**Background**

We supply grippers to machine builders, who fit them to take-out robots and small assembly machines. They need a small pneumatic angular gripper that picks sprues and light parts. They screw their own jaws to its two fingers, and some grip hollow parts from inside.

**Goals**

- Payload 0.15 kg.
- Grip of 19 N at each finger, 30 mm from its pivot, at 0.5 MPa, both closing and opening.
- From parallel, each finger swings at least 15° out and 4° in.
- 150 cycles a minute.
- Separate electrical signals for "open" and "gripped", which the user can adjust: 24 V DC, 5 to 40 mA.

**Constraints**

- Volume: 1,000 a year.
- Air: filtered and lubricated, 0.1 to 0.7 MPa, from the host's 5/2 valve through M5 fittings on the top face. Proof pressure is 1.05 MPa.
- Size, without leads: at most 80 mm long, 65 mm wide with sensors and 36 mm high.
- Mass, without leads: at most 250 g.
- Mounting: four M4 screws on a 24 mm square in the rear face, or two M4 screws from below, 18 mm apart and 31 mm in front of the rear face.
- Jaws: M3 screws from above or M4 from the side, 4 and 14 mm from the fingertip.
- Use: indoors, on machines whose builder provides speed control and the stop circuit.

The maker is a small pneumatics firm with sawing, turning, milling, grinding, sheet metal work and assembly. It buys castings, profiles, mouldings, heat treatment, coatings, seals, sensors and standard parts from outside.

The designer's answer:

**What 19 N at the jaw asks of the cylinder**

The grip sets the size. Two fingers with 19 N at 30 mm need 2 × 19 × 30 = 1,140 N mm. If one piston works both through levers of 10 mm, it must give 114 N after seal friction.

The grip must work both ways and the gripper must still move at 0.1 MPa. That decides against a closing spring. The spring would need those 114 N, while a 20 mm piston at 0.1 MPa pushes with only 31 N and could not open it. I choose a double-acting cylinder.

The weaker side is the one with the rod. With a 20 mm bore and an 8 mm rod it has 264 mm², or 132 N at 0.5 MPa. I allow 13 N for seal friction, so 119 N remains and each finger gets 119/2 × 10/30 = 19.8 N. Pivot friction brings that to about 19 N. A 16 mm bore would give 75 N before friction, or 12.6 N at the jaw, which is too little. A 25 mm bore isn't needed. With the same radial step for its retaining ring, it would also leave under 1 mm beside the rear M4 threads.

**From a straight push to two swinging fingers**

I compare a rack on the rod with a pin in two forks. With the pivots 20 mm apart, a rack with its pitch line 3 mm off the axis leaves a lever of 7 mm, and so 14 N at the jaw. A pin on the axis keeps the full 10 mm. Pivots 24 mm apart would give more, but their pin holes would break into the sensor slots at the sides.

So each finger is an L-shaped lever with a fork on its short arm, and both forks ride on one drive pin through the rod. A stroke of 3.25 mm out and 0.9 mm in gives atan(3.25/10) = 18° and atan(0.9/10) = 5°. The torque is lowest with the fingers parallel, because the lever in the fork grows as they swing.

The 10 mm finger slot holds three layers: one arm, the rod's 3 mm tongue, and the other arm. Each arm is 3.3 mm thick and lies 0.15 mm from the tongue. The second finger is therefore the first one turned over, and one part serves both sides.

At 0.7 MPa the piston pushes with 220 N. At full opening each fork takes 110/cos 18° = 116 N on 2.85 mm of pin. For a 4 mm steel pin on a flat that is about 860 MPa of contact pressure. If an off-centre part stops only one finger, its fork takes everything and sees about 1,220 MPa. So the drive pin is a bought hardened needle roller, and the fingers are C45 with induction-hardened, ground forks. They are milled from flat bar. Each turns on a 4 mm steel pin in a pressed brass bush.

**The body and the sensors it carries**

Microswitches behind the fingers' heels would have only 1.5 mm to the slot's rear wall with the fingers parallel, and under 0.4 mm with them shut. I put a ring magnet on the piston instead, and a bought reed switch on each side of the body. A T-slot along each side lets the user slide the switch.

The T-slots suggest an extrusion. A year needs about 55 m, and the slots come free of any undercut milling. The section is a 32 mm square of 6063-T6, sawn to 51 mm, bored from the rear and milled for the nose, ports and threads. Hard anodising gives the piston and rod their running surface. The cylinder's thinnest wall under pressure is 1.9 mm, where an undercut passes the slot floor. At proof pressure its hoop stress is 1.05 × 10.5/1.9 = 5.8 MPa.

The underside M4 pair falls in the solid wall in front of the cylinder. That wall also guides the rod and holds its packing.

A C-shaped ring DIN 472 22 × 1 holds the rear plug. At proof pressure the plug pushes on it with 330 N. The ring sits 1.5 mm inside the rear face, so the host's plate can lie flat.

The magnet's middle moves from 26.45 mm behind the pivots (open) through 29.7 mm (parallel) to 30.6 mm (shut). I estimate that a switch closes within 4.5 mm of it and opens again beyond 5.5 mm. At 23 mm a switch is 3.45 mm away when open and 6.7 mm when parallel, so it reports "open". The other reports "gripped" at 24.7 mm: it is still on when a part holds the fingers parallel (5 mm away), but off when they shut on nothing (5.9 mm). At 32.5 mm it would be on there too, 1.9 mm away. That place suits hollow parts, which the fingers grip by opening: the switch is on with the fingers parallel (2.8 mm) and off when they open on nothing (6.05 mm). The setting at 24.7 mm has only 0.5 and 0.4 mm to spare around an estimated 5.5 mm, so it isn't proven until the switching distances are measured. The switches lie within the body's length at each of these places. A sheet clamp with one screw holds each, and its lead leaves sideways. The leads ship wound in a hank under a cable tie.

**Rod, piston and seals**

The rod is C45, ground and hard chromed, 7.9 mm in an 8 mm hole. At least 5.6 mm of its round part stays in the guide. That is short, so the 19.9 mm lands of the brass piston act as a second bearing. A U-cup in the front wall seals on the chrome, with its lips toward the cylinder. The piston screws onto the rod by a blind M6 thread, which leaves air no path past the O-ring.

The stroke ends metal on metal, with the piston's boss on the front wall or its hexagon on the plug. The boss bears on about 47 mm², or 4.7 MPa at 220 N. I estimate under 15 MPa with the blow at 100 mm/s, so the host must fit meter-out flow controls.

**Closing it up, and opening it again**

The packing goes in from the rear and the rod from the nose. A slotted bar holds the tongue while a 10 mm socket screws on the piston. Each finger then slides in from its side until its fork stops on the drive pin, which brings its bush close enough for the pivot pin to enter. The pins slip through the upper cheek and press into the lower, and set screws lock them. Plug and ring follow, then the switches.

For new seals, the supply is shut off and the trapped air let out. The air fittings come off first, then the ring, set screws, pivot pins and fingers. A push on the tongue from the nose moves the plug out by 4.6 mm, enough to free its O-ring, and the slotted bar then holds the tongue while the socket undoes the piston. The thread locker is a grade that a tool can break.

**Check against the brief**

The gripper's instructions call for the check valves and the switch settings, which are up to the host and the user. The model that follows shows both switches at 31.5 mm, as they are shipped. Besides the tests and the weak spots named last, two points stay open: a "gripped" signal that can be read by itself, and the buyer's answer on low pressure.

- **Grip:** to be tested. By calculation closing gives about 19 N, with nothing to spare, and opening about 23 N.
- **Payload:** met at 0.5 MPa. Two jaws at 19 N with friction of 0.2 hold 7.6 N, against a weight of 1.5 N. The other 6.1 N let the robot accelerate upward at 6.1/0.15 = 41 m/s².
- **Swing:** met, 18° out and 5° in, against 15° and 4°.
- **Cycles:** 4.15 mm at 100 mm/s takes 0.042 s each way, out of 0.4 s for a cycle. Met by calculation; wear to be tested.
- **Pressure range:** missed at 0.1 MPa for the full payload. The closing thrust there is 26 N. If seal friction takes 13 N of it, the jaws get 2.2 N each and hold 0.9 N against 1.5 N, so the grip is too weak there for the full payload. At 0.2 MPa they hold 2.6 N. I ask the buyer whether the full payload is needed below that; if so, the users' jaws, which the model doesn't have, need rubber faces with a friction well above 1.5/4.4 = 0.34. To be tested, as is the proof pressure.
- **Signals:** "open" is met by calculation. "Gripped" is missed as a signal of its own, as its switch is also on when the fingers are open, or with the setting for hollow parts when they are shut. So the instructions tell the host to read it only once the gripping stroke has ended, and for parts gripped from outside only while "open" is off. The switching distances are to be tested. Adjustment and rating are met: both switches slide in their slots and are bought for 24 V DC, 5 to 40 mA.
- **Size:** met, 72.3 mm long at worst (fingers shut), 56.2 mm wide over the clamp screws and 32 mm high, against 80, 65 and 36 mm.
- **Mass:** met on an estimate of about 180 g without leads (205 g with them), against 250 g; to be weighed.
- **Mounting, ports and jaw threads:** met, with M4 on a 24 mm square in the rear face, M4 18 mm apart and 31 mm in front of it below, M5 on top, and M3 and M4 at 4 and 14 mm from the fingertip.
- **Volume:** met in principle; every process suits 1,000 a year.

The grip lasts only as long as the air does, and a part dropped by a moving robot can hurt someone. So the instructions tell the host to fit a pilot-operated check valve in each air line near its port, with a hand vent because the fingers stay under pressure when the supply is off; whether the valves open at 0.1 MPa and how long the trapped air holds a part have to be tested.

Some weak spots aren't settled. The finger slot has no dust seal; I ask the buyer how dusty the machines are, and if they are, the slot needs a cover. The stops have no bumpers, and need them if the wear test batters their faces. When the fingers open, their arms come 3.7 mm out of the nose between the jaws, so parts must stay clear of that space, and the instructions have to say so. I don't accept that "gripped" can't be read by itself: a reed switch that closes 4.5 mm before the magnet's middle and opens 5.5 mm after it stays on over 10 mm, more than the whole stroke of 4.15 mm, so it can't come on at a part and go off again at the empty end. That takes a switch that stays on over less than 4.15 mm and goes off within the last 0.9 mm. Which one does so with this magnet has to be worked out, and the model doesn't have it.

design.py (build123d, millimetres) builds the pieces and their assembly, and ends with product, the parts list, where each made piece names the folder of its shop programs. Its other words: bodies: what moves as one, the first standing still; joins: how the copies of a body hold; joints: a tree, each at 0 in the pose drawn; flexible: thin and springy; stops: copies that meet at the end of a range; loops: pins that close a linkage; cables: drawn only; order: each copy with the way it comes from, and how far; show: about six seconds of the product at work; along: threaded on before the wire is fixed; in_place: wound, tied or threaded where it sits; yearly: how many are made in a year; spec: the ratings, loads, sizes and flows of such a product; drives: what moves each axis; tools: tool points with their payload.

FILE: design.py
"""Pneumatic angular gripper, 20 mm bore, double acting, with two reed switches.

The fingers point to -y and swing about two pins on y = 0. Air behind the piston pushes the rod out, and the
drive pin in its tongue opens both fingers by their forks; air on the rod side shuts them.
"""
from math import atan, degrees, radians, sin, tan

from build123d import *


SIDES = (1, -1)  # right, left

# Threads: major diameter, pitch, tap drill
M2_5, M3, M4, M5, M6 = (2.5, 0.45, 2.05), (3, 0.5, 2.5), (4, 0.7, 3.3), (5, 0.8, 4.2), (6, 1, 5)
DRILL_POINT = 140
MOUTH = 0.2  # countersink beyond a thread's major diameter, a side
TAP_LEAD = 2  # pitches that a tap's tip goes beyond the full thread
LEAD_IN, EDGE_BREAK = 0.3, 0.15

# Body
BODY = 32
AXIS_Z = BODY / 2
BODY_CORNER = 0.4
NOSE_Y, SHOULDER_Y, REAR_Y = -7, 7.5, 44
NOSE_H = 25
SLOT_H = 10
SLOT_LEAD = 1  # at both sides the finger slot flares over this length to the T-slot's mouth
PIVOT_X = 10
PIN_D, PIN_L = 4, 24
PIN_HOLE, PIN_SEAT = 4.02, 3.98  # a pivot pin slips through the upper cheek and is pressed into the lower
LOCK_Z = -9  # set screws that lock the pivot pins
LOCK_L = 4
LOCK_TAPPED, LOCK_DRILLED = 6.2, 7.2

# T-slots for the switches
TEE_MOUTH, TEE_WIDE = 10.4, 13
TEE_FLOOR_X, TEE_LIP_X = 12.4, 13.5
TEE_CORNER = 0.3

# Ports, M5 x 0.8 as in ISO 16030: a spot face for the fitting's gasket, and 4.5 of full thread below it
PORTS = [(-6, 18), (6, 34.5)]  # shut, open
SPOT_D, SPOT_DEEP, PORT_MOUTH = 9, 0.3, 0.4
PORT_THREAD, PORT_DRILLED = 4.5, 10  # the tap drill runs on into the cylinder, clear of the O-rings' tracks
PORT_TAPPED = PORT_THREAD + TAP_LEAD * M5[1]

# Mounting threads, M4
REAR_PITCH = 24  # a square in the rear face
REAR_THREAD, REAR_DRILLED = 8, 11
FOOT_PITCH, FOOT_Y = 18, 13  # a pair in the underside
FOOT_THREAD, FOOT_DRILLED = 6, 9
REAR_TAPPED, FOOT_TAPPED = REAR_THREAD + TAP_LEAD * M4[1], FOOT_THREAD + TAP_LEAD * M4[1]

# Retaining ring DIN 472 22 x 1 and its groove, in the rear face; the seat's mouth centres the gripper on a spigot 22 x 1.2
SEAT_D, SEAT_DEEP = 22, 3.6
RING_GROOVE_D, RING_GROOVE_W, RING_EDGE = 23, 1.1, 1.5
RING_T, RING_BACK, RING_ENDS = 1, 2.5, 1.5
EYE_R, EYE_ANGLE, EYE_D, EYE_HOLE = 9.3, 26, 4, 2

# Cylinder, fine bored to Ra 0.4; hard anodising closes bore and rod hole by 0.025
BORE = 20
ROD_HOLE = 8
SEAL_LEAD, SEAL_LEAD_ANGLE = 1, 20
SEAL_MOUTH = BORE + 2 * SEAL_LEAD * tan(radians(SEAL_LEAD_ANGLE))
RELIEF_Y, RELIEF_D, RELIEF_L = PORTS[1][1], 21, 4.4  # an undercut, in which the piston's O-ring (20.7) clears the rear port
ROD_LEAD, ROD_LEAD_ANGLE = 0.7, 30
OPEN_TRAVEL, SHUT_TRAVEL = 3.25, 0.9  # 18 degrees out and 5 in
OPEN_ANGLE = degrees(atan(OPEN_TRAVEL / PIVOT_X))
SHUT_ANGLE = degrees(atan(SHUT_TRAVEL / PIVOT_X))

# Rod packing, a U-cup 8 x 11 that stands in the front wall and seals on the rod; it is pushed in past a low collar
PACKING_GROOVE_D, PACKING_GROOVE_W = 11, 2.5
PACKING_W, PACKING_LIP, PACKING_SQUEEZE = 2.2, 0.45, 0.2
KEEPER_D, KEEPER_T, KEEPER_LEAD = 9.8, 1.3, 1  # the collar

# Plug, with an O-ring 17 x 1.5; air and piston both press it against the retaining ring
PLUG_L, PLUG_D = 5.5, BORE - 0.1
FLANGE_T, FLANGE_D = 1, SEAT_D - 0.1
PLUG_LAND, PLUG_GROOVE_W, PLUG_GROOVE_D, PLUG_CORD = 1.5, 2, 17.6, 1.5

# Piston, with an O-ring 15.8 x 2.4 (JIS P16); its blind thread leaves the air no way past the O-ring. Its lands are the rod's
# second bearing. The ring magnet is bonded on at the back, where it lies under the switches.
PISTON_D, PISTON_T, PISTON_L = BORE - 0.1, 5.8, 13.5
PISTON_GROOVE_W, PISTON_GROOVE_D, PISTON_CORD = 3.15, 15.9, 2.4
PILOT_D, PILOT_L = 6.03, 1.8  # centres it on the stud's plain neck
PISTON_TAPPED, PISTON_DRILLED = 10, 11.5  # M6
BOSS_D, BOSS_L = 14, 0.8  # stops it on the front wall, and lets the air at its face
MAGNET_D, MAGNET_BORE, MAGNET_T = 19, 12, 3
SPIGOT_D, SPIGOT_L = MAGNET_BORE - 0.1, MAGNET_T + 0.2
HEX_AF, HEX_CHAMFER = 10, 1  # a socket carries and turns it by this hexagon
PISTON_BACK = BOSS_L + PISTON_T
HEX_L = PISTON_L - PISTON_BACK - SPIGOT_L

# Stations along the cylinder, with the fingers parallel
RING_Y = REAR_Y - RING_EDGE - RING_T
PLUG_Y = RING_Y - PLUG_L
PISTON_Y = PLUG_Y - SHUT_TRAVEL - PISTON_L
BORE_FLOOR_Y = PISTON_Y - OPEN_TRAVEL
PACKING_Y = BORE_FLOOR_Y - KEEPER_T - PACKING_GROOVE_W

# Piston rod, ground and hard chromed; it is round for 5.6 or more of its guide at every point of the stroke
ROD_D = ROD_HOLE - 0.1  # chrome and anodising leave 0.055 of play
ROD_TIP, ROD_TIP_CHAMFER = 7, 1
ROD_TAPER = 0.6  # leads the shoulder through the packing
TONGUE_T = 3
TONGUE_ROOT, TONGUE_FLAT = 8, 6.6  # beside the flat, chamfers lead the fingers' arms on
STUD_L, STUD_PLAIN, STUD_CHAMFER = 8.5, 1.5, 0.7
DRIVE_PIN_L, DRIVE_PIN_HOLE = 9.8, 3.97  # pressed in until it stands out equally; it bears on 2.85 of each fork

# Fingers
FINGER_L, FINGER_HEEL = 28, 6
FINGER_IN, FINGER_OUT = 3.5, 4.5
FINGER_H = SLOT_H - 0.1
HEEL_CHAMFER = 1.5
FINGER_EDGE, TIP_CHAMFER = 0.3, 0.3
JAW_HOLES = [4 - FINGER_L, 14 - FINGER_L]
ARM_L, ARM_FRONT, ARM_T, ARM_FILLET = 13, 7, 3.3, 2
ARM_ROOT, ARM_LEAD = 0.5, 0.5
FORK_W, FORK_LEAD = PIN_D + 0.05, 0.5
FORK_END = PIVOT_X - 0.1  # pushed home on the drive pin, the fork stops the finger at its pivot
BUSH_SEAT, BUSH_D, BUSH_BORE, BUSH_L = 5, 5.04, 4.1, 9.7  # pressing in closes the bore to 4.05
BUSH_LEAD, BUSH_LEAD_ANGLE = 0.4, 30

# Reed switches, side by side as they are shipped; heights from the floor of the T-slot
SWITCH_Y, SWITCH_L, SWITCH_W = 31.5, 22, 7
CAN_H, CAN_CORNER, SWITCH_H, HEAD_CORNER = 4.6, 1.5, 9.6, 0.7
CAN_WALL = 0.4
RIM_OUT, RIM_H = 0.2, 0.5  # the can's rolled rim
DIMPLE_D, DIMPLE_H = 1, 3.1
BOOT_Y, BOOT_D, BOOT_L = 8, 4, 2.2
LAMP_Y, LAMP_D, LAMP_L = 4, 2, 1.8
LAMP_SUNK = 2

# Switch clamps: the screw presses the switch onto the slot's floor and draws the feet up against its lips.
# It is tightened to 0.05 N m, or 100 N: that holds the switch with 30 N, and springs the clamp by 0.05 at 320 MPa or less.
CLAMP_Y, CLAMP_L, CLAMP_W, CLAMP_H = 27, 11, 9.4, 12.3
CLAMP_T, CLAMP_R = 0.8, 0.8
CLAMP_FEET = TEE_WIDE - 0.3
COLLAR_H = 0.4  # drawn from a pilot hole of 1.7, and low enough for the quarter-hard strip not to split
CLAMP_X = TEE_LIP_X - CLAMP_T
CLAMP_SCREW_L = 4

# The two leads, from their boots through the hank to the stripped ends, in bends of R9 or more, and the cable tie round the hank
LEAD_D, CORE_D = 3, 1.1
BARE_D, BARE_L = 0.7, 2.5
RIGHT_LEAD = [
    (35, 42, 19), (42, 55, 15), (35, 60, 6), (27, 54, 2), (27, 34, 3), (28, 16, 2), (36, 10, 2), (45, 12, 5),
    (50, 27, 10), (55, 43, 8), (64, 60, 3), (68, 74, 4), (63, 82, 12), (56, 78, 21), (53, 63, 26), (51, 45, 28),
    (42, 29, 27), (30, 17, 29), (26, 2, 27), (25, -6, 15), (38, -11, 9), (48, -8, 16), (51, 4, 22), (51, 21, 24),
    (52, 37, 20), (62, 55, 13), (65, 68, 8), (68, 86, 13), (57, 92, 22), (49, 86, 25), (46, 70, 26), (46, 50, 25),
    (39, 34, 22), (26, 20, 25), (20, 5, 26), (24, -8, 23), (34, -13, 19), (43, -8, 16), (46, 7, 14), (45, 25, 12),
    (54, 39, 13), (66, 52, 15), (68, 68, 15), (68, 86, 18), (60, 92, 24), (51, 87, 29), (47, 73, 31), (48, 54, 30),
    (45, 38, 25), (33, 25, 26), (22, 10, 29), (21, -4, 28), (27, -16, 30), (39, -18, 27), (46, -9, 24), (46, 8, 22),
    (49, 26, 19), (59, 37, 15), (74, 47, 18), (84, 60, 23), (84, 72, 30), (77, 74, 38), (67, 69, 39), (59, 55, 32),
    (52, 38, 26), (43, 23, 28), (39, 5, 30),
]
LEFT_LEAD = [
    (-34, 42, 12), (-36, 53, 6), (-23, 62, 4), (-8, 62, 4), (10, 54, 2), (23, 42, 3), (26, 27, 6), (21, 10, 11),
    (21, -6, 13), (29, -16, 11), (41, -17, 8), (50, -7, 8), (52, 12, 10), (52, 30, 12), (62, 44, 9), (70, 60, 6),
    (71, 79, 6), (66, 88, 10), (55, 89, 21), (49, 76, 26), (53, 54, 26), (49, 35, 19), (45, 22, 17), (36, 4, 18),
    (31, -9, 17), (39, -19, 15), (49, -18, 16), (55, -5, 20), (54, 14, 22), (52, 34, 19), (54, 55, 12), (56, 74, 9),
    (53, 88, 11), (44, 93, 16), (36, 87, 21), (37, 73, 23), (41, 55, 20), (42, 37, 18), (42, 19, 26), (39, -2, 26),
    (33, -15, 24), (31, -21, 13), (33, -16, 4), (38, -3, 3), (43, 17, 8), (49, 38, 9), (58, 58, 9), (60, 77, 11),
    (55, 91, 15), (46, 97, 22), (37, 91, 28), (36, 77, 29), (40, 58, 26), (44, 41, 20), (44, 22, 21), (43, 2, 24),
    (33, -12, 25), (35, -22, 18), (46, -22, 12), (53, -11, 12), (54, 6, 15), (50, 25, 15), (47, 43, 15), (51, 62, 11),
    (54, 79, 12), (61, 87, 20), (68, 84, 29), (70, 71, 35), (68, 55, 35), (63, 43, 25), (54, 30, 18), (47, 10, 18),
]
RIGHT_CORES = {"white": [(37, 1, 30), (34, -2, 30)], "brown": [(39, 1, 29), (42, -2, 30)]}
LEFT_CORES = {"white": [(45, 6, 17), (43, 2, 16)], "brown": [(46, 6, 18), (46, 1, 18)]}
TIE_AT, TIE_TURN = (47.5, 35, 17.5), -27
TIE_R, TIE_W, TIE_T = 10.6, 3.6, 1.1
TIE_HEAD, TIE_HEAD_ANGLE, TIE_TAIL, TIE_TAIL_ANGLE = (4.2, 5.5, 6), -30, 5, 20


def point_height(d):
    """How far a drill's point runs on beyond its full diameter."""
    return d / 2 / tan(radians(DRILL_POINT / 2))


def tapped_hole(thread, tapped, drilled, mouth=MOUTH):
    """The room of a blind tapped hole with its countersink, from z = 0 downward."""
    major, core = thread[0] / 2, thread[2] / 2
    with BuildPart() as hole:
        with BuildSketch(Plane.XZ) as half:
            Polygon((0, 0), (0, -drilled - point_height(2 * core)), (core, -drilled), (core, -tapped),
                    (major, -tapped), (major, -mouth), (major + mouth, 0), align=None)
        revolve(half.sketch, Axis.Z)
    return hole.part


def through_hole(d, length, top, bottom=0):
    """The room of a through hole along z, with a countersink at its top, and at its bottom if one is given."""
    r, end = d / 2, length / 2
    lower = [(r + bottom, -end), (r, bottom - end)] if bottom else [(r, -end)]
    with BuildPart() as hole:
        with BuildSketch(Plane.XZ) as half:
            Polygon((0, -end), *lower, (r, end - top), (r + top, end), (0, end), align=None)
        revolve(half.sketch, Axis.Z)
    return hole.part


def body_section():
    """The extruded section: a square with a T-slot in each side."""
    with BuildSketch() as section:
        RectangleRounded(BODY, BODY, BODY_CORNER)
        with GridLocations(TEE_FLOOR_X + TEE_LIP_X, 0, 2, 1):
            Rectangle(TEE_LIP_X - TEE_FLOOR_X, TEE_WIDE, mode=Mode.SUBTRACT)
        with GridLocations(TEE_LIP_X + BODY / 2, 0, 2, 1):
            Rectangle(BODY / 2 - TEE_LIP_X, TEE_MOUTH, mode=Mode.SUBTRACT)
        fillet([v for v in section.vertices() if abs(v.Y) < TEE_WIDE], TEE_CORNER)
    return section.sketch


def make_body():
    """Origin on the cylinder's axis, between the pivots."""
    section = body_section()
    port, rear, foot = (tapped_hole(M5, PORT_TAPPED, PORT_DRILLED, PORT_MOUTH), tapped_hole(M4, REAR_TAPPED, REAR_DRILLED),
                        tapped_hole(M4, FOOT_TAPPED, FOOT_DRILLED))
    cheek = NOSE_H / 2
    lock, slip, seat = (tapped_hole(M3, LOCK_TAPPED, LOCK_DRILLED), through_hole(PIN_HOLE, cheek, LEAD_IN),
                        through_hole(PIN_SEAT, cheek, EDGE_BREAK))
    seat_y, groove_y, keeper_y = REAR_Y - SEAT_DEEP, REAR_Y - RING_EDGE, BORE_FLOOR_Y - KEEPER_T
    flare, slope = TEE_FLOOR_X - SLOT_LEAD, tan(radians(ROD_LEAD_ANGLE))
    with BuildPart() as body:
        with BuildSketch(Plane.XZ.offset(-REAR_Y)):
            add(section)
        extrude(amount=REAR_Y - NOSE_Y)
        # Nose: a step on each broad face, and the finger slot with its flared sides
        with BuildSketch(Plane.XZ.offset(-NOSE_Y)):
            with GridLocations(0, NOSE_H + BODY, 1, 2):
                Rectangle(BODY, BODY)
            Rectangle(BODY, SLOT_H)
            for s in SIDES:
                Polygon((s * flare, -s * SLOT_H / 2), (s * TEE_FLOOR_X, -s * TEE_MOUTH / 2), (s * TEE_FLOOR_X, s * TEE_MOUTH / 2),
                        (s * flare, s * SLOT_H / 2), align=None)
        extrude(amount=NOSE_Y - SHOULDER_Y, mode=Mode.SUBTRACT)
        # The slot's lead-in for the drive pin
        with BuildSketch(Plane.YZ), Locations((NOSE_Y, 0)):
            RegularPolygon(SLOT_H / 2 + LEAD_IN, 4)
        extrude(amount=BODY / 2, both=True, mode=Mode.SUBTRACT)
        # Rod guide, packing groove and its collar; bore with its undercut; plug seat and ring groove
        with BuildSketch():
            Polygon((0, SHOULDER_Y), (ROD_HOLE / 2 + ROD_LEAD * slope, SHOULDER_Y), (ROD_HOLE / 2, SHOULDER_Y + ROD_LEAD),
                    (ROD_HOLE / 2, PACKING_Y), (PACKING_GROOVE_D / 2, PACKING_Y), (PACKING_GROOVE_D / 2, keeper_y),
                    (KEEPER_D / 2, keeper_y), (KEEPER_D / 2, BORE_FLOOR_Y - KEEPER_LEAD), (KEEPER_D / 2 + KEEPER_LEAD * slope, BORE_FLOOR_Y),
                    (BORE / 2, BORE_FLOOR_Y), (BORE / 2, RELIEF_Y - RELIEF_L / 2 - SEAL_LEAD), (RELIEF_D / 2, RELIEF_Y - RELIEF_L / 2),
                    (RELIEF_D / 2, RELIEF_Y + RELIEF_L / 2), (BORE / 2, RELIEF_Y + RELIEF_L / 2 + SEAL_LEAD),
                    (BORE / 2, seat_y - SEAL_LEAD), (SEAL_MOUTH / 2, seat_y),
                    (SEAT_D / 2, seat_y), (SEAT_D / 2, groove_y - RING_GROOVE_W), (RING_GROOVE_D / 2, groove_y - RING_GROOVE_W),
                    (RING_GROOVE_D / 2, groove_y), (SEAT_D / 2, groove_y), (SEAT_D / 2, REAR_Y - LEAD_IN),
                    (SEAT_D / 2 + LEAD_IN, REAR_Y), (0, REAR_Y), align=None)
        revolve(axis=Axis.Y, mode=Mode.SUBTRACT)
        # Ports
        with Locations(*[(x, y, BODY / 2 - SPOT_DEEP) for x, y in PORTS]):
            Cylinder(SPOT_D / 2, SPOT_DEEP, align=(Align.CENTER, Align.CENTER, Align.MIN), mode=Mode.SUBTRACT)
            add(port, mode=Mode.SUBTRACT)
        # Mounting threads in the rear face and the underside
        with Locations(Plane(origin=(0, REAR_Y, 0), x_dir=(1, 0, 0), z_dir=(0, 1, 0))), GridLocations(REAR_PITCH, REAR_PITCH, 2, 2):
            add(rear, mode=Mode.SUBTRACT)
        with Locations(Plane(origin=(0, FOOT_Y, -BODY / 2), x_dir=(1, 0, 0), z_dir=(0, 0, -1))), GridLocations(FOOT_PITCH, 0, 2, 1):
            add(foot, mode=Mode.SUBTRACT)
        # Pivot holes and their set screws
        with Locations(Plane(origin=(0, NOSE_Y, LOCK_Z), x_dir=(1, 0, 0), z_dir=(0, -1, 0))), GridLocations(2 * PIVOT_X, 0, 2, 1):
            add(lock, mode=Mode.SUBTRACT)
        with Locations((0, 0, cheek / 2)), GridLocations(2 * PIVOT_X, 0, 2, 1):
            add(slip, mode=Mode.SUBTRACT)
        with Locations((0, 0, -cheek / 2)), GridLocations(2 * PIVOT_X, 0, 2, 1):
            add(seat, rotation=(180, 0, 0), mode=Mode.SUBTRACT)
    return body.part


def finger_outline(arm):
    """The corners of the finger's bar, with its arm or without."""
    inner = [(-ARM_L, FINGER_HEEL), (-ARM_L, -ARM_FRONT), (-FINGER_IN, -ARM_FRONT)] if arm else [(-FINGER_IN, FINGER_HEEL)]
    tip = [(-FINGER_IN, TIP_CHAMFER - FINGER_L), (TIP_CHAMFER - FINGER_IN, -FINGER_L),
           (FINGER_OUT - TIP_CHAMFER, -FINGER_L), (FINGER_OUT, TIP_CHAMFER - FINGER_L)]
    return [*tip, (FINGER_OUT, FINGER_HEEL - HEEL_CHAMFER), (FINGER_OUT - HEEL_CHAMFER, FINGER_HEEL), *inner]


def make_finger():
    """Origin on the pivot. The arm lies on top and points to -x; the other finger is this piece turned over."""
    width = FINGER_IN + FINGER_OUT
    seat, top_hole = through_hole(BUSH_SEAT, FINGER_H, LEAD_IN, LEAD_IN), through_hole(M3[0], FINGER_H, MOUTH, MOUTH)
    side_hole = through_hole(M4[0], width, MOUTH)
    with BuildPart() as finger:
        with BuildSketch() as outline:
            Polygon(*finger_outline(arm=True), align=None)
            fillet(outline.vertices().sort_by_distance((-FINGER_IN, -ARM_FRONT))[0], ARM_FILLET)
        extrude(amount=FINGER_H / 2, both=True)
        # Room under the arm for the rod's tongue and the other arm
        with BuildSketch(Plane.XZ), Locations((-FINGER_IN, FINGER_H / 2 - ARM_T)):
            RectangleRounded(ARM_L, FINGER_H, ARM_ROOT, align=Align.MAX)
        extrude(amount=FINGER_L / 2, both=True, mode=Mode.SUBTRACT)
        chamfer(finger.edges().filter_by(Axis.Y).group_by(Axis.X)[0].sort_by(Axis.Z)[0], ARM_LEAD)
        sides = finger.faces().sort_by(Axis.Z)
        chamfer(sides[0].edges() + sides[-1].edges(), FINGER_EDGE)
        # Fork for the drive pin, with a lead-in
        with BuildSketch(), Locations((-ARM_L, 0)):
            SlotCenterToCenter(2 * (ARM_L - FORK_END), FORK_W)
            RegularPolygon(FORK_W / 2 + FORK_LEAD, 4)
        extrude(amount=FINGER_H, mode=Mode.SUBTRACT)
        add(seat, mode=Mode.SUBTRACT)
        # Jaw threads, M3 from above and M4 through the gripping face
        with Locations(*[(0, y, 0) for y in JAW_HOLES]):
            add(top_hole, mode=Mode.SUBTRACT)
        with Locations(*[Location((FINGER_OUT - width / 2, y, 0), (0, -90, 0)) for y in JAW_HOLES]):
            add(side_hole, mode=Mode.SUBTRACT)
    return finger.part


def make_bush():
    """Its lower end leads into the finger, and its upper end leads the pin in."""
    inner, outer, end = BUSH_BORE / 2, BUSH_D / 2, BUSH_L / 2
    with BuildPart() as bush:
        with BuildSketch(Plane.XZ):
            Polygon((inner, -end), (outer - EDGE_BREAK, -end), (outer, EDGE_BREAK - end), (outer, end),
                    (inner + BUSH_LEAD * tan(radians(BUSH_LEAD_ANGLE)), end), (inner, end - BUSH_LEAD), align=None)
        revolve(axis=Axis.Z)
    return bush.part


def tongue_outline():
    """The tongue's two flats, and its chamfers, which run out beyond the rod's round."""
    x, y = TONGUE_FLAT / 2, TONGUE_T / 2
    return [(x + y, 0), (x, y), (-x, y), (-x - y, 0), (-x, -y), (x, -y)]


def make_rod():
    """Along z, with its origin on the drive pin."""
    r, end = ROD_D / 2, PISTON_Y + STUD_L
    pin_hole = through_hole(DRIVE_PIN_HOLE, TONGUE_T, LEAD_IN)
    with BuildPart() as rod:
        with BuildSketch(Plane.XZ):
            Polygon((0, -ROD_TIP), (r - ROD_TIP_CHAMFER, -ROD_TIP), (r, ROD_TIP_CHAMFER - ROD_TIP), (r, PISTON_Y - ROD_TAPER),
                    (r - ROD_TAPER * tan(radians(SEAL_LEAD_ANGLE)), PISTON_Y), (M6[0] / 2, PISTON_Y), (M6[0] / 2, end - STUD_CHAMFER),
                    (M6[0] / 2 - STUD_CHAMFER, end), (0, end), align=None)
        revolve(axis=Axis.Z)
        # Tongue, with its four edges chamfered
        with BuildSketch(Plane.XY.offset(TONGUE_ROOT)):
            Circle(ROD_D)
            Polygon(*tongue_outline(), align=None, mode=Mode.SUBTRACT)
        extrude(amount=-TONGUE_ROOT - ROD_TIP, mode=Mode.SUBTRACT)
        add(pin_hole, rotation=(90, 0, 0), mode=Mode.SUBTRACT)
    return rod.part


def make_piston():
    """Along z from the face that bears on the rod's shoulder."""
    r = PISTON_D / 2
    thread, pilot = tapped_hole(M6, PISTON_TAPPED, PISTON_DRILLED), through_hole(PILOT_D, PILOT_L, LEAD_IN)
    with BuildPart() as piston:
        with BuildSketch(Plane.XZ) as half:
            Polygon((0, 0), (BOSS_D / 2, 0), (BOSS_D / 2, BOSS_L), (r, BOSS_L), (r, PISTON_BACK), (SPIGOT_D / 2, PISTON_BACK),
                    (SPIGOT_D / 2, PISTON_L - HEX_CHAMFER), (SPIGOT_D / 2 - HEX_CHAMFER, PISTON_L), (0, PISTON_L), align=None)
            chamfer([half.vertices().sort_by_distance((BOSS_D / 2, 0))[0], *half.vertices().group_by(Axis.X)[-1]], LEAD_IN)
            with Locations((PISTON_GROOVE_D / 2, BOSS_L + PISTON_T / 2)):
                Rectangle(r, PISTON_GROOVE_W, align=(Align.MIN, Align.CENTER), mode=Mode.SUBTRACT)
        revolve(axis=Axis.Z)
        add(thread, rotation=(180, 0, 0), mode=Mode.SUBTRACT)
        with Locations((0, 0, PILOT_L / 2)):
            add(pilot, rotation=(180, 0, 0), mode=Mode.SUBTRACT)
        # Hexagon for the socket
        with BuildSketch(Plane.XY.offset(PISTON_L)):
            Circle(r)
            RegularPolygon(HEX_AF / 2, 6, major_radius=False, mode=Mode.SUBTRACT)
        extrude(amount=-HEX_L, mode=Mode.SUBTRACT)
    return piston.part


def make_plug():
    """Along z from the face that stops the piston."""
    with BuildPart() as plug:
        with BuildSketch(Plane.XZ) as half:
            Polygon((0, 0), (PLUG_D / 2, 0), (PLUG_D / 2, PLUG_L - FLANGE_T), (FLANGE_D / 2, PLUG_L - FLANGE_T),
                    (FLANGE_D / 2, PLUG_L), (0, PLUG_L), align=None)
            chamfer(half.vertices().sort_by_distance((PLUG_D / 2, 0))[0], LEAD_IN)
            with Locations((PLUG_GROOVE_D / 2, PLUG_LAND)):
                Rectangle(PLUG_D / 2, PLUG_GROOVE_W, align=Align.MIN, mode=Mode.SUBTRACT)
        revolve(axis=Axis.Z)
    return plug.part


def make_clamp():
    """A U of sheet with two feet, which stand on z = 0; its length lies along y."""
    leg, foot, top = (CLAMP_W - CLAMP_T) / 2, CLAMP_T / 2, CLAMP_H - CLAMP_T / 2
    with BuildPart() as clamp:
        with BuildSketch(Plane.XZ):
            with BuildLine() as middle:
                FilletPolyline((-CLAMP_FEET / 2, foot), (-leg, foot), (-leg, top), (leg, top), (leg, foot), (CLAMP_FEET / 2, foot),
                               radius=CLAMP_R + CLAMP_T / 2)
            trace(middle.line, CLAMP_T)
        extrude(amount=CLAMP_L / 2, both=True)
        # Drawn and tapped collar
        with BuildSketch(Plane.XY.offset(CLAMP_H - CLAMP_T)):
            Circle((M2_5[0] + CLAMP_T) / 2)
        extrude(amount=-COLLAR_H)
        Hole(M2_5[0] / 2)
    return clamp.part


def switch_core():
    """What the can holds: reed capsule, resistor and their board, potted in the head's resin."""
    with BuildPart() as core:
        with Locations((0, 0, CAN_H)):
            Box(SWITCH_W - 2 * CAN_WALL, SWITCH_L - 2 * CAN_WALL, CAN_H - CAN_WALL, align=(Align.CENTER, Align.CENTER, Align.MAX))
        fillet(core.edges().filter_by(Axis.Y).group_by(Axis.Z)[0], CAN_CORNER - CAN_WALL)
    return core.part


def make_switch_can():
    """The switch's three parts share one origin, in the middle of the can's floor."""
    core = switch_core()
    with BuildPart() as can:
        Box(SWITCH_W, SWITCH_L, CAN_H, align=(Align.CENTER, Align.CENTER, Align.MIN))
        fillet(can.edges().filter_by(Axis.Y).group_by(Axis.Z)[0], CAN_CORNER)
        with BuildSketch(Plane.XY.offset(CAN_H)):
            RectangleRounded(SWITCH_W + 2 * RIM_OUT, SWITCH_L + 2 * RIM_OUT, RIM_OUT + CAN_WALL)
        extrude(amount=-RIM_H)
        add(core, mode=Mode.SUBTRACT)
        with Locations((0, 0, DIMPLE_H)), GridLocations(0, SWITCH_L + DIMPLE_D / 2, 1, 2):
            Sphere(DIMPLE_D / 2, mode=Mode.SUBTRACT)
    return can.part


def make_switch_head():
    core = switch_core()
    with BuildPart() as head:
        with BuildSketch(Plane.XY.offset(CAN_H)):
            Rectangle(SWITCH_W, SWITCH_L)
        extrude(amount=SWITCH_H - CAN_H)
        fillet(head.edges() - head.edges().group_by(Axis.Z)[0], HEAD_CORNER)
        add(core)
        with BuildSketch(Plane.XY.offset(SWITCH_H)), Locations((0, BOOT_Y)):
            Circle(BOOT_D / 2)
        extrude(amount=BOOT_L)
        with Locations((0, LAMP_Y, SWITCH_H)):
            Hole(LAMP_D / 2 + 0.02, LAMP_SUNK)
    return head.part


def make_switch_lamp():
    with BuildPart() as lamp:
        with BuildSketch(Plane.XY.offset(SWITCH_H - LAMP_SUNK)), Locations((0, LAMP_Y)):
            Circle(LAMP_D / 2)
        extrude(amount=LAMP_SUNK + LAMP_L)
        fillet(lamp.edges().sort_by(Axis.Z)[-1], 0.45 * LAMP_D)
    return lamp.part


def make_cable_tie():
    """Drawn shut about y, with its tail cut short."""
    with BuildPart() as tie:
        with BuildSketch(Plane.XZ):
            Circle(TIE_R + TIE_T)
            with PolarLocations(TIE_R + TIE_HEAD[0], 1, TIE_HEAD_ANGLE):
                Rectangle(2 * TIE_TAIL, TIE_T, rotation=TIE_TAIL_ANGLE)
            Circle(TIE_R, mode=Mode.SUBTRACT)
        extrude(amount=TIE_W / 2, both=True)
        with BuildSketch(Plane.XZ), PolarLocations(TIE_R + TIE_HEAD[0] / 2, 1, TIE_HEAD_ANGLE):
            RectangleRounded(TIE_HEAD[0], TIE_HEAD[1], TIE_T / 2)
        extrude(amount=TIE_HEAD[2] / 2, both=True)
    return tie.part


def make_retaining_ring():
    """As it sits in its groove, with its eyes toward +y."""
    outer = RING_GROOVE_D / 2
    eyes = [Location((0, 0), 90 + s * EYE_ANGLE) * Location((EYE_R, 0)) for s in SIDES]
    gap_tip = EYE_D / 2 / sin(radians(EYE_ANGLE))
    gap = (outer - gap_tip) * tan(radians(EYE_ANGLE))
    with BuildPart() as ring:
        with BuildSketch():
            Circle(outer)
            with Locations((0, (RING_BACK - RING_ENDS) / 2)):
                Circle(outer - (RING_BACK + RING_ENDS) / 2, mode=Mode.SUBTRACT)
            with Locations(*eyes):
                Circle(EYE_D / 2)
                Rectangle(outer - EYE_R, EYE_D, align=(Align.MIN, Align.CENTER))
            Circle(outer, mode=Mode.INTERSECT)
            Polygon((0, gap_tip), (gap, outer), (-gap, outer), align=None, mode=Mode.SUBTRACT)
            with Locations(*eyes):
                Circle(EYE_HOLE / 2, mode=Mode.SUBTRACT)
        extrude(amount=RING_T)
    return ring.part


def make_o_ring(groove_d, cord):
    """Stretched onto the floor of its groove."""
    with BuildPart() as ring:
        Torus((groove_d + cord) / 2, cord / 2)
    return ring.part


def make_packing():
    """A U-cup with its heel on z = 0 and its lips toward the pressure."""
    inner, outer = ROD_HOLE / 2, PACKING_GROOVE_D / 2
    lip_in, lip_out = inner - PACKING_SQUEEZE, outer + PACKING_SQUEEZE
    with BuildPart() as packing:
        with BuildSketch(Plane.XZ):
            Polygon((inner, 0), (outer, 0), (outer, PACKING_W / 2), (lip_out, PACKING_W), (lip_out - PACKING_LIP, PACKING_W),
                    ((inner + outer) / 2, PACKING_W / 2), (lip_in + PACKING_LIP, PACKING_W), (lip_in, PACKING_W),
                    (inner, PACKING_W / 2), align=None)
        revolve(axis=Axis.Z)
    return packing.part


def make_magnet():
    with BuildPart() as magnet:
        Cylinder(MAGNET_D / 2, MAGNET_T, align=(Align.CENTER, Align.CENTER, Align.MIN))
        Hole(MAGNET_BORE / 2)
        chamfer(magnet.edges().filter_by(GeomType.CIRCLE), LEAD_IN)
    return magnet.part


def make_pin(length):
    with BuildPart() as pin:
        Cylinder(PIN_D / 2, length, align=(Align.CENTER, Align.CENTER, Align.MIN))
        chamfer(pin.edges().filter_by(GeomType.CIRCLE), 0.4)
    return pin.part


def make_set_screw():
    """ISO 4026 M3."""
    with BuildPart() as screw:
        Cylinder(M3[0] / 2, LOCK_L, align=(Align.CENTER, Align.CENTER, Align.MAX))
        chamfer(screw.edges().sort_by(Axis.Z)[0], 0.35)
        with BuildSketch():
            RegularPolygon(1.5 / 2, 6, major_radius=False)
        extrude(amount=-1.6, mode=Mode.SUBTRACT)
    return screw.part


def make_clamp_screw():
    """ISO 7045 M2.5, pan head with a cross recess."""
    head_d, head_h = 5, 2.1
    with BuildPart() as screw:
        Cylinder(head_d / 2, head_h, align=(Align.CENTER, Align.CENTER, Align.MIN))
        fillet(screw.edges().sort_by(Axis.Z)[-1], 1.2)
        Cylinder(M2_5[0] / 2, CLAMP_SCREW_L, align=(Align.CENTER, Align.CENTER, Align.MAX))
        chamfer(screw.edges().sort_by(Axis.Z)[0], 0.3)
        for plane in (Plane.XZ, Plane.YZ):
            with BuildSketch(plane):
                Polygon((-1.3, head_h), (-0.4, 0.7), (0.4, 0.7), (1.3, head_h), align=None)
            extrude(amount=0.3, both=True, mode=Mode.SUBTRACT)
    return screw.part


def on_axis(y):
    """Places a turned piece on the cylinder's axis, with its z toward the rear."""
    return Location((0, y, AXIS_Z), (-90, 0, 0))


def on_side(side, x, y):
    """Places a piece on the right (1) or left (-1) side, with its z outward."""
    return Location((side * x, y, AXIS_Z), (0, side * 90, 0))


def last_way(points):
    """The way in which a cable runs at its end."""
    return list((Vector(points[-1]) - Vector(points[-2])).normalized())


def cable(d, finish, start, way, points):
    """A cable that leaves start along way and runs through the points."""
    return {"d": d, "finish": finish, "through": [["frame", list(start), list(way)], *(["frame", list(p)] for p in points[:-1]),
                                                  ["frame", list(points[-1]), last_way([start, *points])]]}


def lead(side, points, cores):
    """A switch's lead, and the two cores that stand out of its end, stripped and tinned at their tips."""
    boot = (side * (TEE_FLOOR_X + SWITCH_H + BOOT_L), SWITCH_Y + BOOT_Y, AXIS_Z)
    cables = [cable(LEAD_D, "black rubber", boot, (side, 0, 0), points)]
    for colour, (bend, tip) in cores.items():
        way = last_way([bend, tip])
        stripped = list(Vector(tip) - BARE_L * Vector(way))
        cables += [cable(CORE_D, f"{colour} plastic", points[-1], last_way(points), [bend, stripped]), cable(BARE_D, "tin", stripped, way, [tip])]
    return cables


if __name__ == "__main__":
    finger, bush, clamp = make_finger(), make_bush(), make_clamp()
    pivot_pin, set_screw, clamp_screw = make_pin(PIN_L), make_set_screw(), make_clamp_screw()
    can, head, lamp = make_switch_can(), make_switch_head(), make_switch_lamp()
    assembly = Compound(children=[
        Location((0, 0, AXIS_Z)) * make_body(),  # Body-1
        Location((PIVOT_X, 0, AXIS_Z)) * finger,  # Finger-1
        Location((-PIVOT_X, 0, AXIS_Z), (0, 180, 0)) * finger,  # Finger-2
        *[Location((s * PIVOT_X, 0, AXIS_Z)) * bush for s in SIDES],  # Bush
        *[Location((s * PIVOT_X, 0, AXIS_Z - PIN_L / 2)) * pivot_pin for s in SIDES],  # Pivot pin
        *[Location((s * PIVOT_X, -PIN_D / 2 - LOCK_L, AXIS_Z + LOCK_Z), (90, 0, 0)) * set_screw for s in SIDES],  # Set screw
        on_axis(0) * make_rod(),  # Piston rod-1
        Location((0, 0, AXIS_Z - DRIVE_PIN_L / 2)) * make_pin(DRIVE_PIN_L),  # Drive pin-1
        on_axis(PACKING_Y) * make_packing(),  # Rod packing-1
        on_axis(PISTON_Y + PISTON_BACK) * make_magnet(),  # Ring magnet-1
        on_axis(PISTON_Y) * make_piston(),  # Piston-1
        on_axis(PISTON_Y + BOSS_L + PISTON_T / 2) * make_o_ring(PISTON_GROOVE_D, PISTON_CORD),  # Piston O-ring-1
        on_axis(PLUG_Y) * make_plug(),  # Plug-1
        on_axis(PLUG_Y + PLUG_LAND + PLUG_GROOVE_W / 2) * make_o_ring(PLUG_GROOVE_D, PLUG_CORD),  # Plug O-ring-1
        on_axis(RING_Y) * make_retaining_ring(),  # Retaining ring-1
        *[on_side(s, TEE_FLOOR_X, SWITCH_Y) * can for s in SIDES],  # Switch can
        *[on_side(s, TEE_FLOOR_X, SWITCH_Y) * head for s in SIDES],  # Switch head
        *[on_side(s, TEE_FLOOR_X, SWITCH_Y) * lamp for s in SIDES],  # Switch lamp
        *[on_side(s, CLAMP_X, CLAMP_Y) * clamp for s in SIDES],  # Switch clamp
        *[on_side(s, TEE_FLOOR_X + SWITCH_H + CLAMP_SCREW_L, CLAMP_Y) * clamp_screw for s in SIDES],  # Clamp screw
        Location(TIE_AT, (0, 0, TIE_TURN)) * make_cable_tie(),  # Cable tie-1
    ])

REED_SWITCH = "reed switch for air cylinders, two-wire, 24 V DC 5 to 40 mA, with lamp and 1 m lead"

product = {
    "name": "Pneumatic angular gripper, 20 mm bore, with two reed switches",
    "yearly": 1000,
    "pieces": {
        "Body": {"folder": "body", "material": "aluminium 6063-T6", "finish": "anodised aluminium"},
        "Finger": {"folder": "finger", "material": "steel C45", "finish": "blackened steel"},
        "Bush": {"folder": "bush", "material": "brass C360", "finish": "brass"},
        "Piston rod": {"folder": "piston_rod", "material": "steel C45", "finish": "chrome",
                       "threads": [{"male": True, "d": 6, "pitch": 1, "from": [0, 0, PISTON_Y + STUD_PLAIN], "to": [0, 0, PISTON_Y + STUD_L]}]},
        "Piston": {"folder": "piston", "material": "brass C360", "finish": "brass",
                   "threads": [{"male": False, "d": 6, "pitch": 1, "from": [0, 0, PILOT_L], "to": [0, 0, PISTON_TAPPED]}]},
        "Plug": {"folder": "plug", "material": "aluminium 6061-T6", "finish": "anodised aluminium"},
        # The clamp's strip is quarter hard, with a yield strength of 515 MPa
        "Switch clamp": {"folder": "switch_clamp", "material": "stainless steel 304", "finish": "stainless steel"},
        "Pivot pin": {"bought": "ISO2338 4x24", "finish": "blackened steel"},
        "Set screw": {"bought": "ISO4026 M3x4", "finish": "blackened steel"},
        "Clamp screw": {"bought": "ISO7045 M2.5x4", "finish": "nickel"},
        "Drive pin": {"bought": "needle roller DIN 5402 4 x 9.8, hardened and ground", "material": "bearing steel 100Cr6", "finish": "steel", "grams": 0.96},
        "Piston O-ring": {"bought": "ORING 15.8x2.4", "material": "rubber NBR", "finish": "black rubber"},
        "Plug O-ring": {"bought": "ORING 17x1.5", "material": "rubber NBR", "finish": "black rubber"},
        "Rod packing": {"bought": "lip seal, pneumatic U-cup 8 x 11 x 2.2, NBR 70", "material": "rubber NBR", "finish": "black rubber", "grams": 0.12},
        "Ring magnet": {"bought": "ring magnet 19 x 12 x 3, bonded NdFeB, magnetised axially", "material": "bonded NdFeB", "finish": "dark grey plastic", "grams": 3},
        "Retaining ring": {"bought": "internal circlip DIN 472 22 x 1", "material": "spring steel", "finish": "blackened steel", "grams": 1.1, "flexible": True},
        "Switch can": {"bought": REED_SWITCH, "material": "brass C260", "finish": "nickel", "grams": 1.1},
        "Switch head": {"bought": REED_SWITCH, "material": "PA6-GF30", "finish": "black plastic", "grams": 2},
        "Switch lamp": {"bought": REED_SWITCH, "material": "PC", "finish": "#c0281e plastic", "grams": 0.015},
        "Cable tie": {"bought": "cable tie 3.6 x 150, nylon", "material": "PA6", "finish": "black plastic", "grams": 0.5, "flexible": True},
    },
    "bodies": {
        "frame": ["Body-1"],
        "piston": ["Piston rod-1", "Drive pin-1", "Ring magnet-1", "Piston-1", "Piston O-ring-1"],
        "right finger": ["Finger-1", "Bush-1"],
        "left finger": ["Finger-2", "Bush-2"],
    },
    "joins": [["Bush-1", "Finger-1", "press"], ["Bush-2", "Finger-2", "press"], ["Drive pin-1", "Piston rod-1", "press"],
              ["Pivot pin-1", "Body-1", "press"], ["Pivot pin-2", "Body-1", "press"],
              # The magnet is bonded with an oil-proof epoxy, on its spigot and against the piston's back
              ["Ring magnet-1", "Piston-1", "glue"],
              # Piston (tightened to 1.5 N m) and set screws are screwed in with a thread locker that a tool can undo
              ["Piston-1", "Piston rod-1", "glue"], ["Set screw-1", "Body-1", "glue"], ["Set screw-2", "Body-1", "glue"],
              # Each switch is one unit, potted in resin by its maker
              *[[f"Switch {part}-{n}", f"Switch head-{n}", "glue"] for part in ("can", "lamp") for n in (1, 2)]],
    "joints": [
        {"name": "piston", "type": "slide", "on": "frame", "moves": "piston", "at": [0, PISTON_Y, AXIS_Z], "axis": [0, -1, 0],
         "range": [-SHUT_TRAVEL, OPEN_TRAVEL]},
        {"name": "right finger", "type": "hinge", "on": "frame", "moves": "right finger", "at": [PIVOT_X, 0, AXIS_Z], "axis": [0, 0, 1],
         "range": [-SHUT_ANGLE, OPEN_ANGLE]},
        {"name": "left finger", "type": "hinge", "on": "frame", "moves": "left finger", "at": [-PIVOT_X, 0, AXIS_Z], "axis": [0, 0, -1],
         "range": [-SHUT_ANGLE, OPEN_ANGLE]},
    ],
    "loops": [{"between": [name, "piston"], "type": "slot", "at": [0, 0, AXIS_Z], "axis": [0, 0, 1], "along": [1, 0, 0]}
              for name in ("right finger", "left finger")],
    # The stroke ends metal on metal: at 100 mm/s and 0.7 MPa, blow and thrust together put under 15 MPa on either face
    "stops": [{"joint": "piston", "at": OPEN_TRAVEL, "between": ["Piston-1", "Body-1"]},
              {"joint": "piston", "at": -SHUT_TRAVEL, "between": ["Piston-1", "Plug-1"]}],
    # Shutting, the weaker way: 264 mm2 give 132 N at the rated 0.5 MPa and 185 N at the highest 0.7 MPa, less 13 to 15 N of seal
    # friction. Opening has 314 mm2. A meter-out flow control in each port, which belongs to the host, sets the speed.
    "drives": [{"joint": "piston", "by": ["Body-1", "Piston-1"], "rated": 119, "peak": 170, "speed": 100, "brake": False}],
    "tools": [{"on": "Finger-1", "at": [PIVOT_X - FINGER_IN, -FINGER_L, AXIS_Z], "payload_kg": 0.15}],
    # Supply: air at 0.1 to 0.7 MPa from the host's 5/2 valve, to the rear port (open) and the front port (shut); the host's
    # stop circuit acts on that valve. 24 V DC from the host's controller, 5 to 40 mA through each switch: brown core to +24 V,
    # white core to an input. There are no other electrics.
    # A switch closes (5 mT) within 4.5 of the magnet's middle, and opens beyond 5.5. That middle runs from y = 26.45 (open) through
    # 29.7 (parallel) to 30.6 (shut). The user slides one switch to y = 23 to report "open", and the other to 32.5 for "gripped".
    "cables": [*lead(1, RIGHT_LEAD, RIGHT_CORES), *lead(-1, LEFT_LEAD, LEFT_CORES)],
    "order": [
        {"put": ["Body-1"]},
        # Seals, bore, rod guide, bushes and forks are greased with lithium grease as they go in
        {"put": ["Rod packing-1"], "from": [0, 1, 0], "travel": 32},
        {"group": "rod", "steps": [{"put": ["Piston rod-1"]}, {"put": ["Drive pin-1"], "from": [0, 0, 1], "travel": 12}]},
        {"put": ["@rod"], "from": [0, -1, 0], "travel": 45},
        {"group": "piston", "steps": [
            {"put": ["Piston-1"]},
            {"put": ["Piston O-ring-1"], "from": [0, 1, 0], "travel": 12},
            {"put": ["Ring magnet-1"], "from": [0, 1, 0], "travel": 10}]},
        # A slotted bar holds the tongue level and flush with the nose; it takes the torque as the piston is screwed on
        {"put": ["@piston"], "from": [0, 1, 0], "travel": 30},
        {"group": "right finger", "steps": [{"put": ["Finger-1"]}, {"put": ["Bush-1"], "from": [0, 0, 1], "travel": 15}]},
        {"put": ["@right finger"], "from": [1, 0, 0], "travel": 25},
        # Over an anvil, a stepped punch presses each pin in until its step meets the upper cheek
        {"put": ["Pivot pin-1"], "from": [0, 0, 1], "travel": 32},
        {"group": "left finger", "steps": [{"put": ["Finger-2"]}, {"put": ["Bush-2"], "from": [0, 0, 1], "travel": 15}]},
        {"put": ["@left finger"], "from": [-1, 0, 0], "travel": 25},
        {"put": ["Pivot pin-2"], "from": [0, 0, 1], "travel": 32},
        {"put": ["Set screw-1", "Set screw-2"], "from": [0, -1, 0], "travel": 10},
        {"group": "plug", "steps": [{"put": ["Plug-1"]}, {"put": ["Plug O-ring-1"], "from": [0, -1, 0], "travel": 8}]},
        {"put": ["@plug"], "from": [0, 1, 0], "travel": 15},
        {"put": ["Retaining ring-1"], "from": [0, 1, 0], "travel": 8},
        {"put": ["Switch clamp-1", "Switch clamp-2"], "from": [0, 1, 0], "travel": 28},
        {"put": ["Switch can-1", "Switch head-1", "Switch lamp-1"], "from": [0, 1, 0], "travel": 28},
        {"put": ["Switch can-2", "Switch head-2", "Switch lamp-2"], "from": [0, 1, 0], "travel": 28},
        {"put": ["Clamp screw-1"], "from": [1, 0, 0], "travel": 10},
        {"put": ["Clamp screw-2"], "from": [-1, 0, 0], "travel": 10},
        {"put": ["Cable tie-1"], "in_place": "tied"},
    ],
    "show": [{"move": {"piston": OPEN_TRAVEL}, "seconds": 1.2}, {"move": {"piston": -SHUT_TRAVEL}, "seconds": 1.2},
             {"move": {"piston": OPEN_TRAVEL}, "seconds": 1.2}, {"move": {"piston": -SHUT_TRAVEL}, "seconds": 1.2},
             {"move": {"piston": 0}, "seconds": 1.2}],
    "spec": {
        "grams": 205,
        "size": [None, FINGER_L + REAR_Y, BODY],
        "mates": [["Body-1", "M5"], ["Body-1", "M4"], ["Body-1", f"holes {REAR_PITCH}"], ["Finger-1", "M3"], ["Finger-1", "M4"]],
        "volts": 24,
        "flows": [{"of": "air", "bar": 7, "in": [*PORTS[0], BODY - 2], "out": [0, BORE_FLOOR_Y + 1, AXIS_Z - 7], "bore": 1.2},
                  {"of": "air", "bar": 7, "in": [*PORTS[1], BODY - 2], "out": [0, PLUG_Y - 1.5, AXIS_Z - 8], "bore": 1.2}],
        # 19 N at 30 mm from each pivot, at 0.5 MPa; the torques of both fingers are put on one
        "work": [{"drive": "piston", "by": "fluid", "out": "right finger", "travel": 23, "newtons": 2 * 19 * 30, "rated": 132}],
        # Proof pressure, and the grip on the outer jaw holes at the highest working pressure
        "loads": [{"in": "Body-1", "bar": 10.5},
                  *[{"on": f"Finger-{n}", "newtons": 46, "way": [s, 0, 0], "at": [s * (PIVOT_X - FINGER_IN), JAW_HOLES[0], AXIS_Z]}
                    for n, s in enumerate(SIDES, 1)]],
    },
}
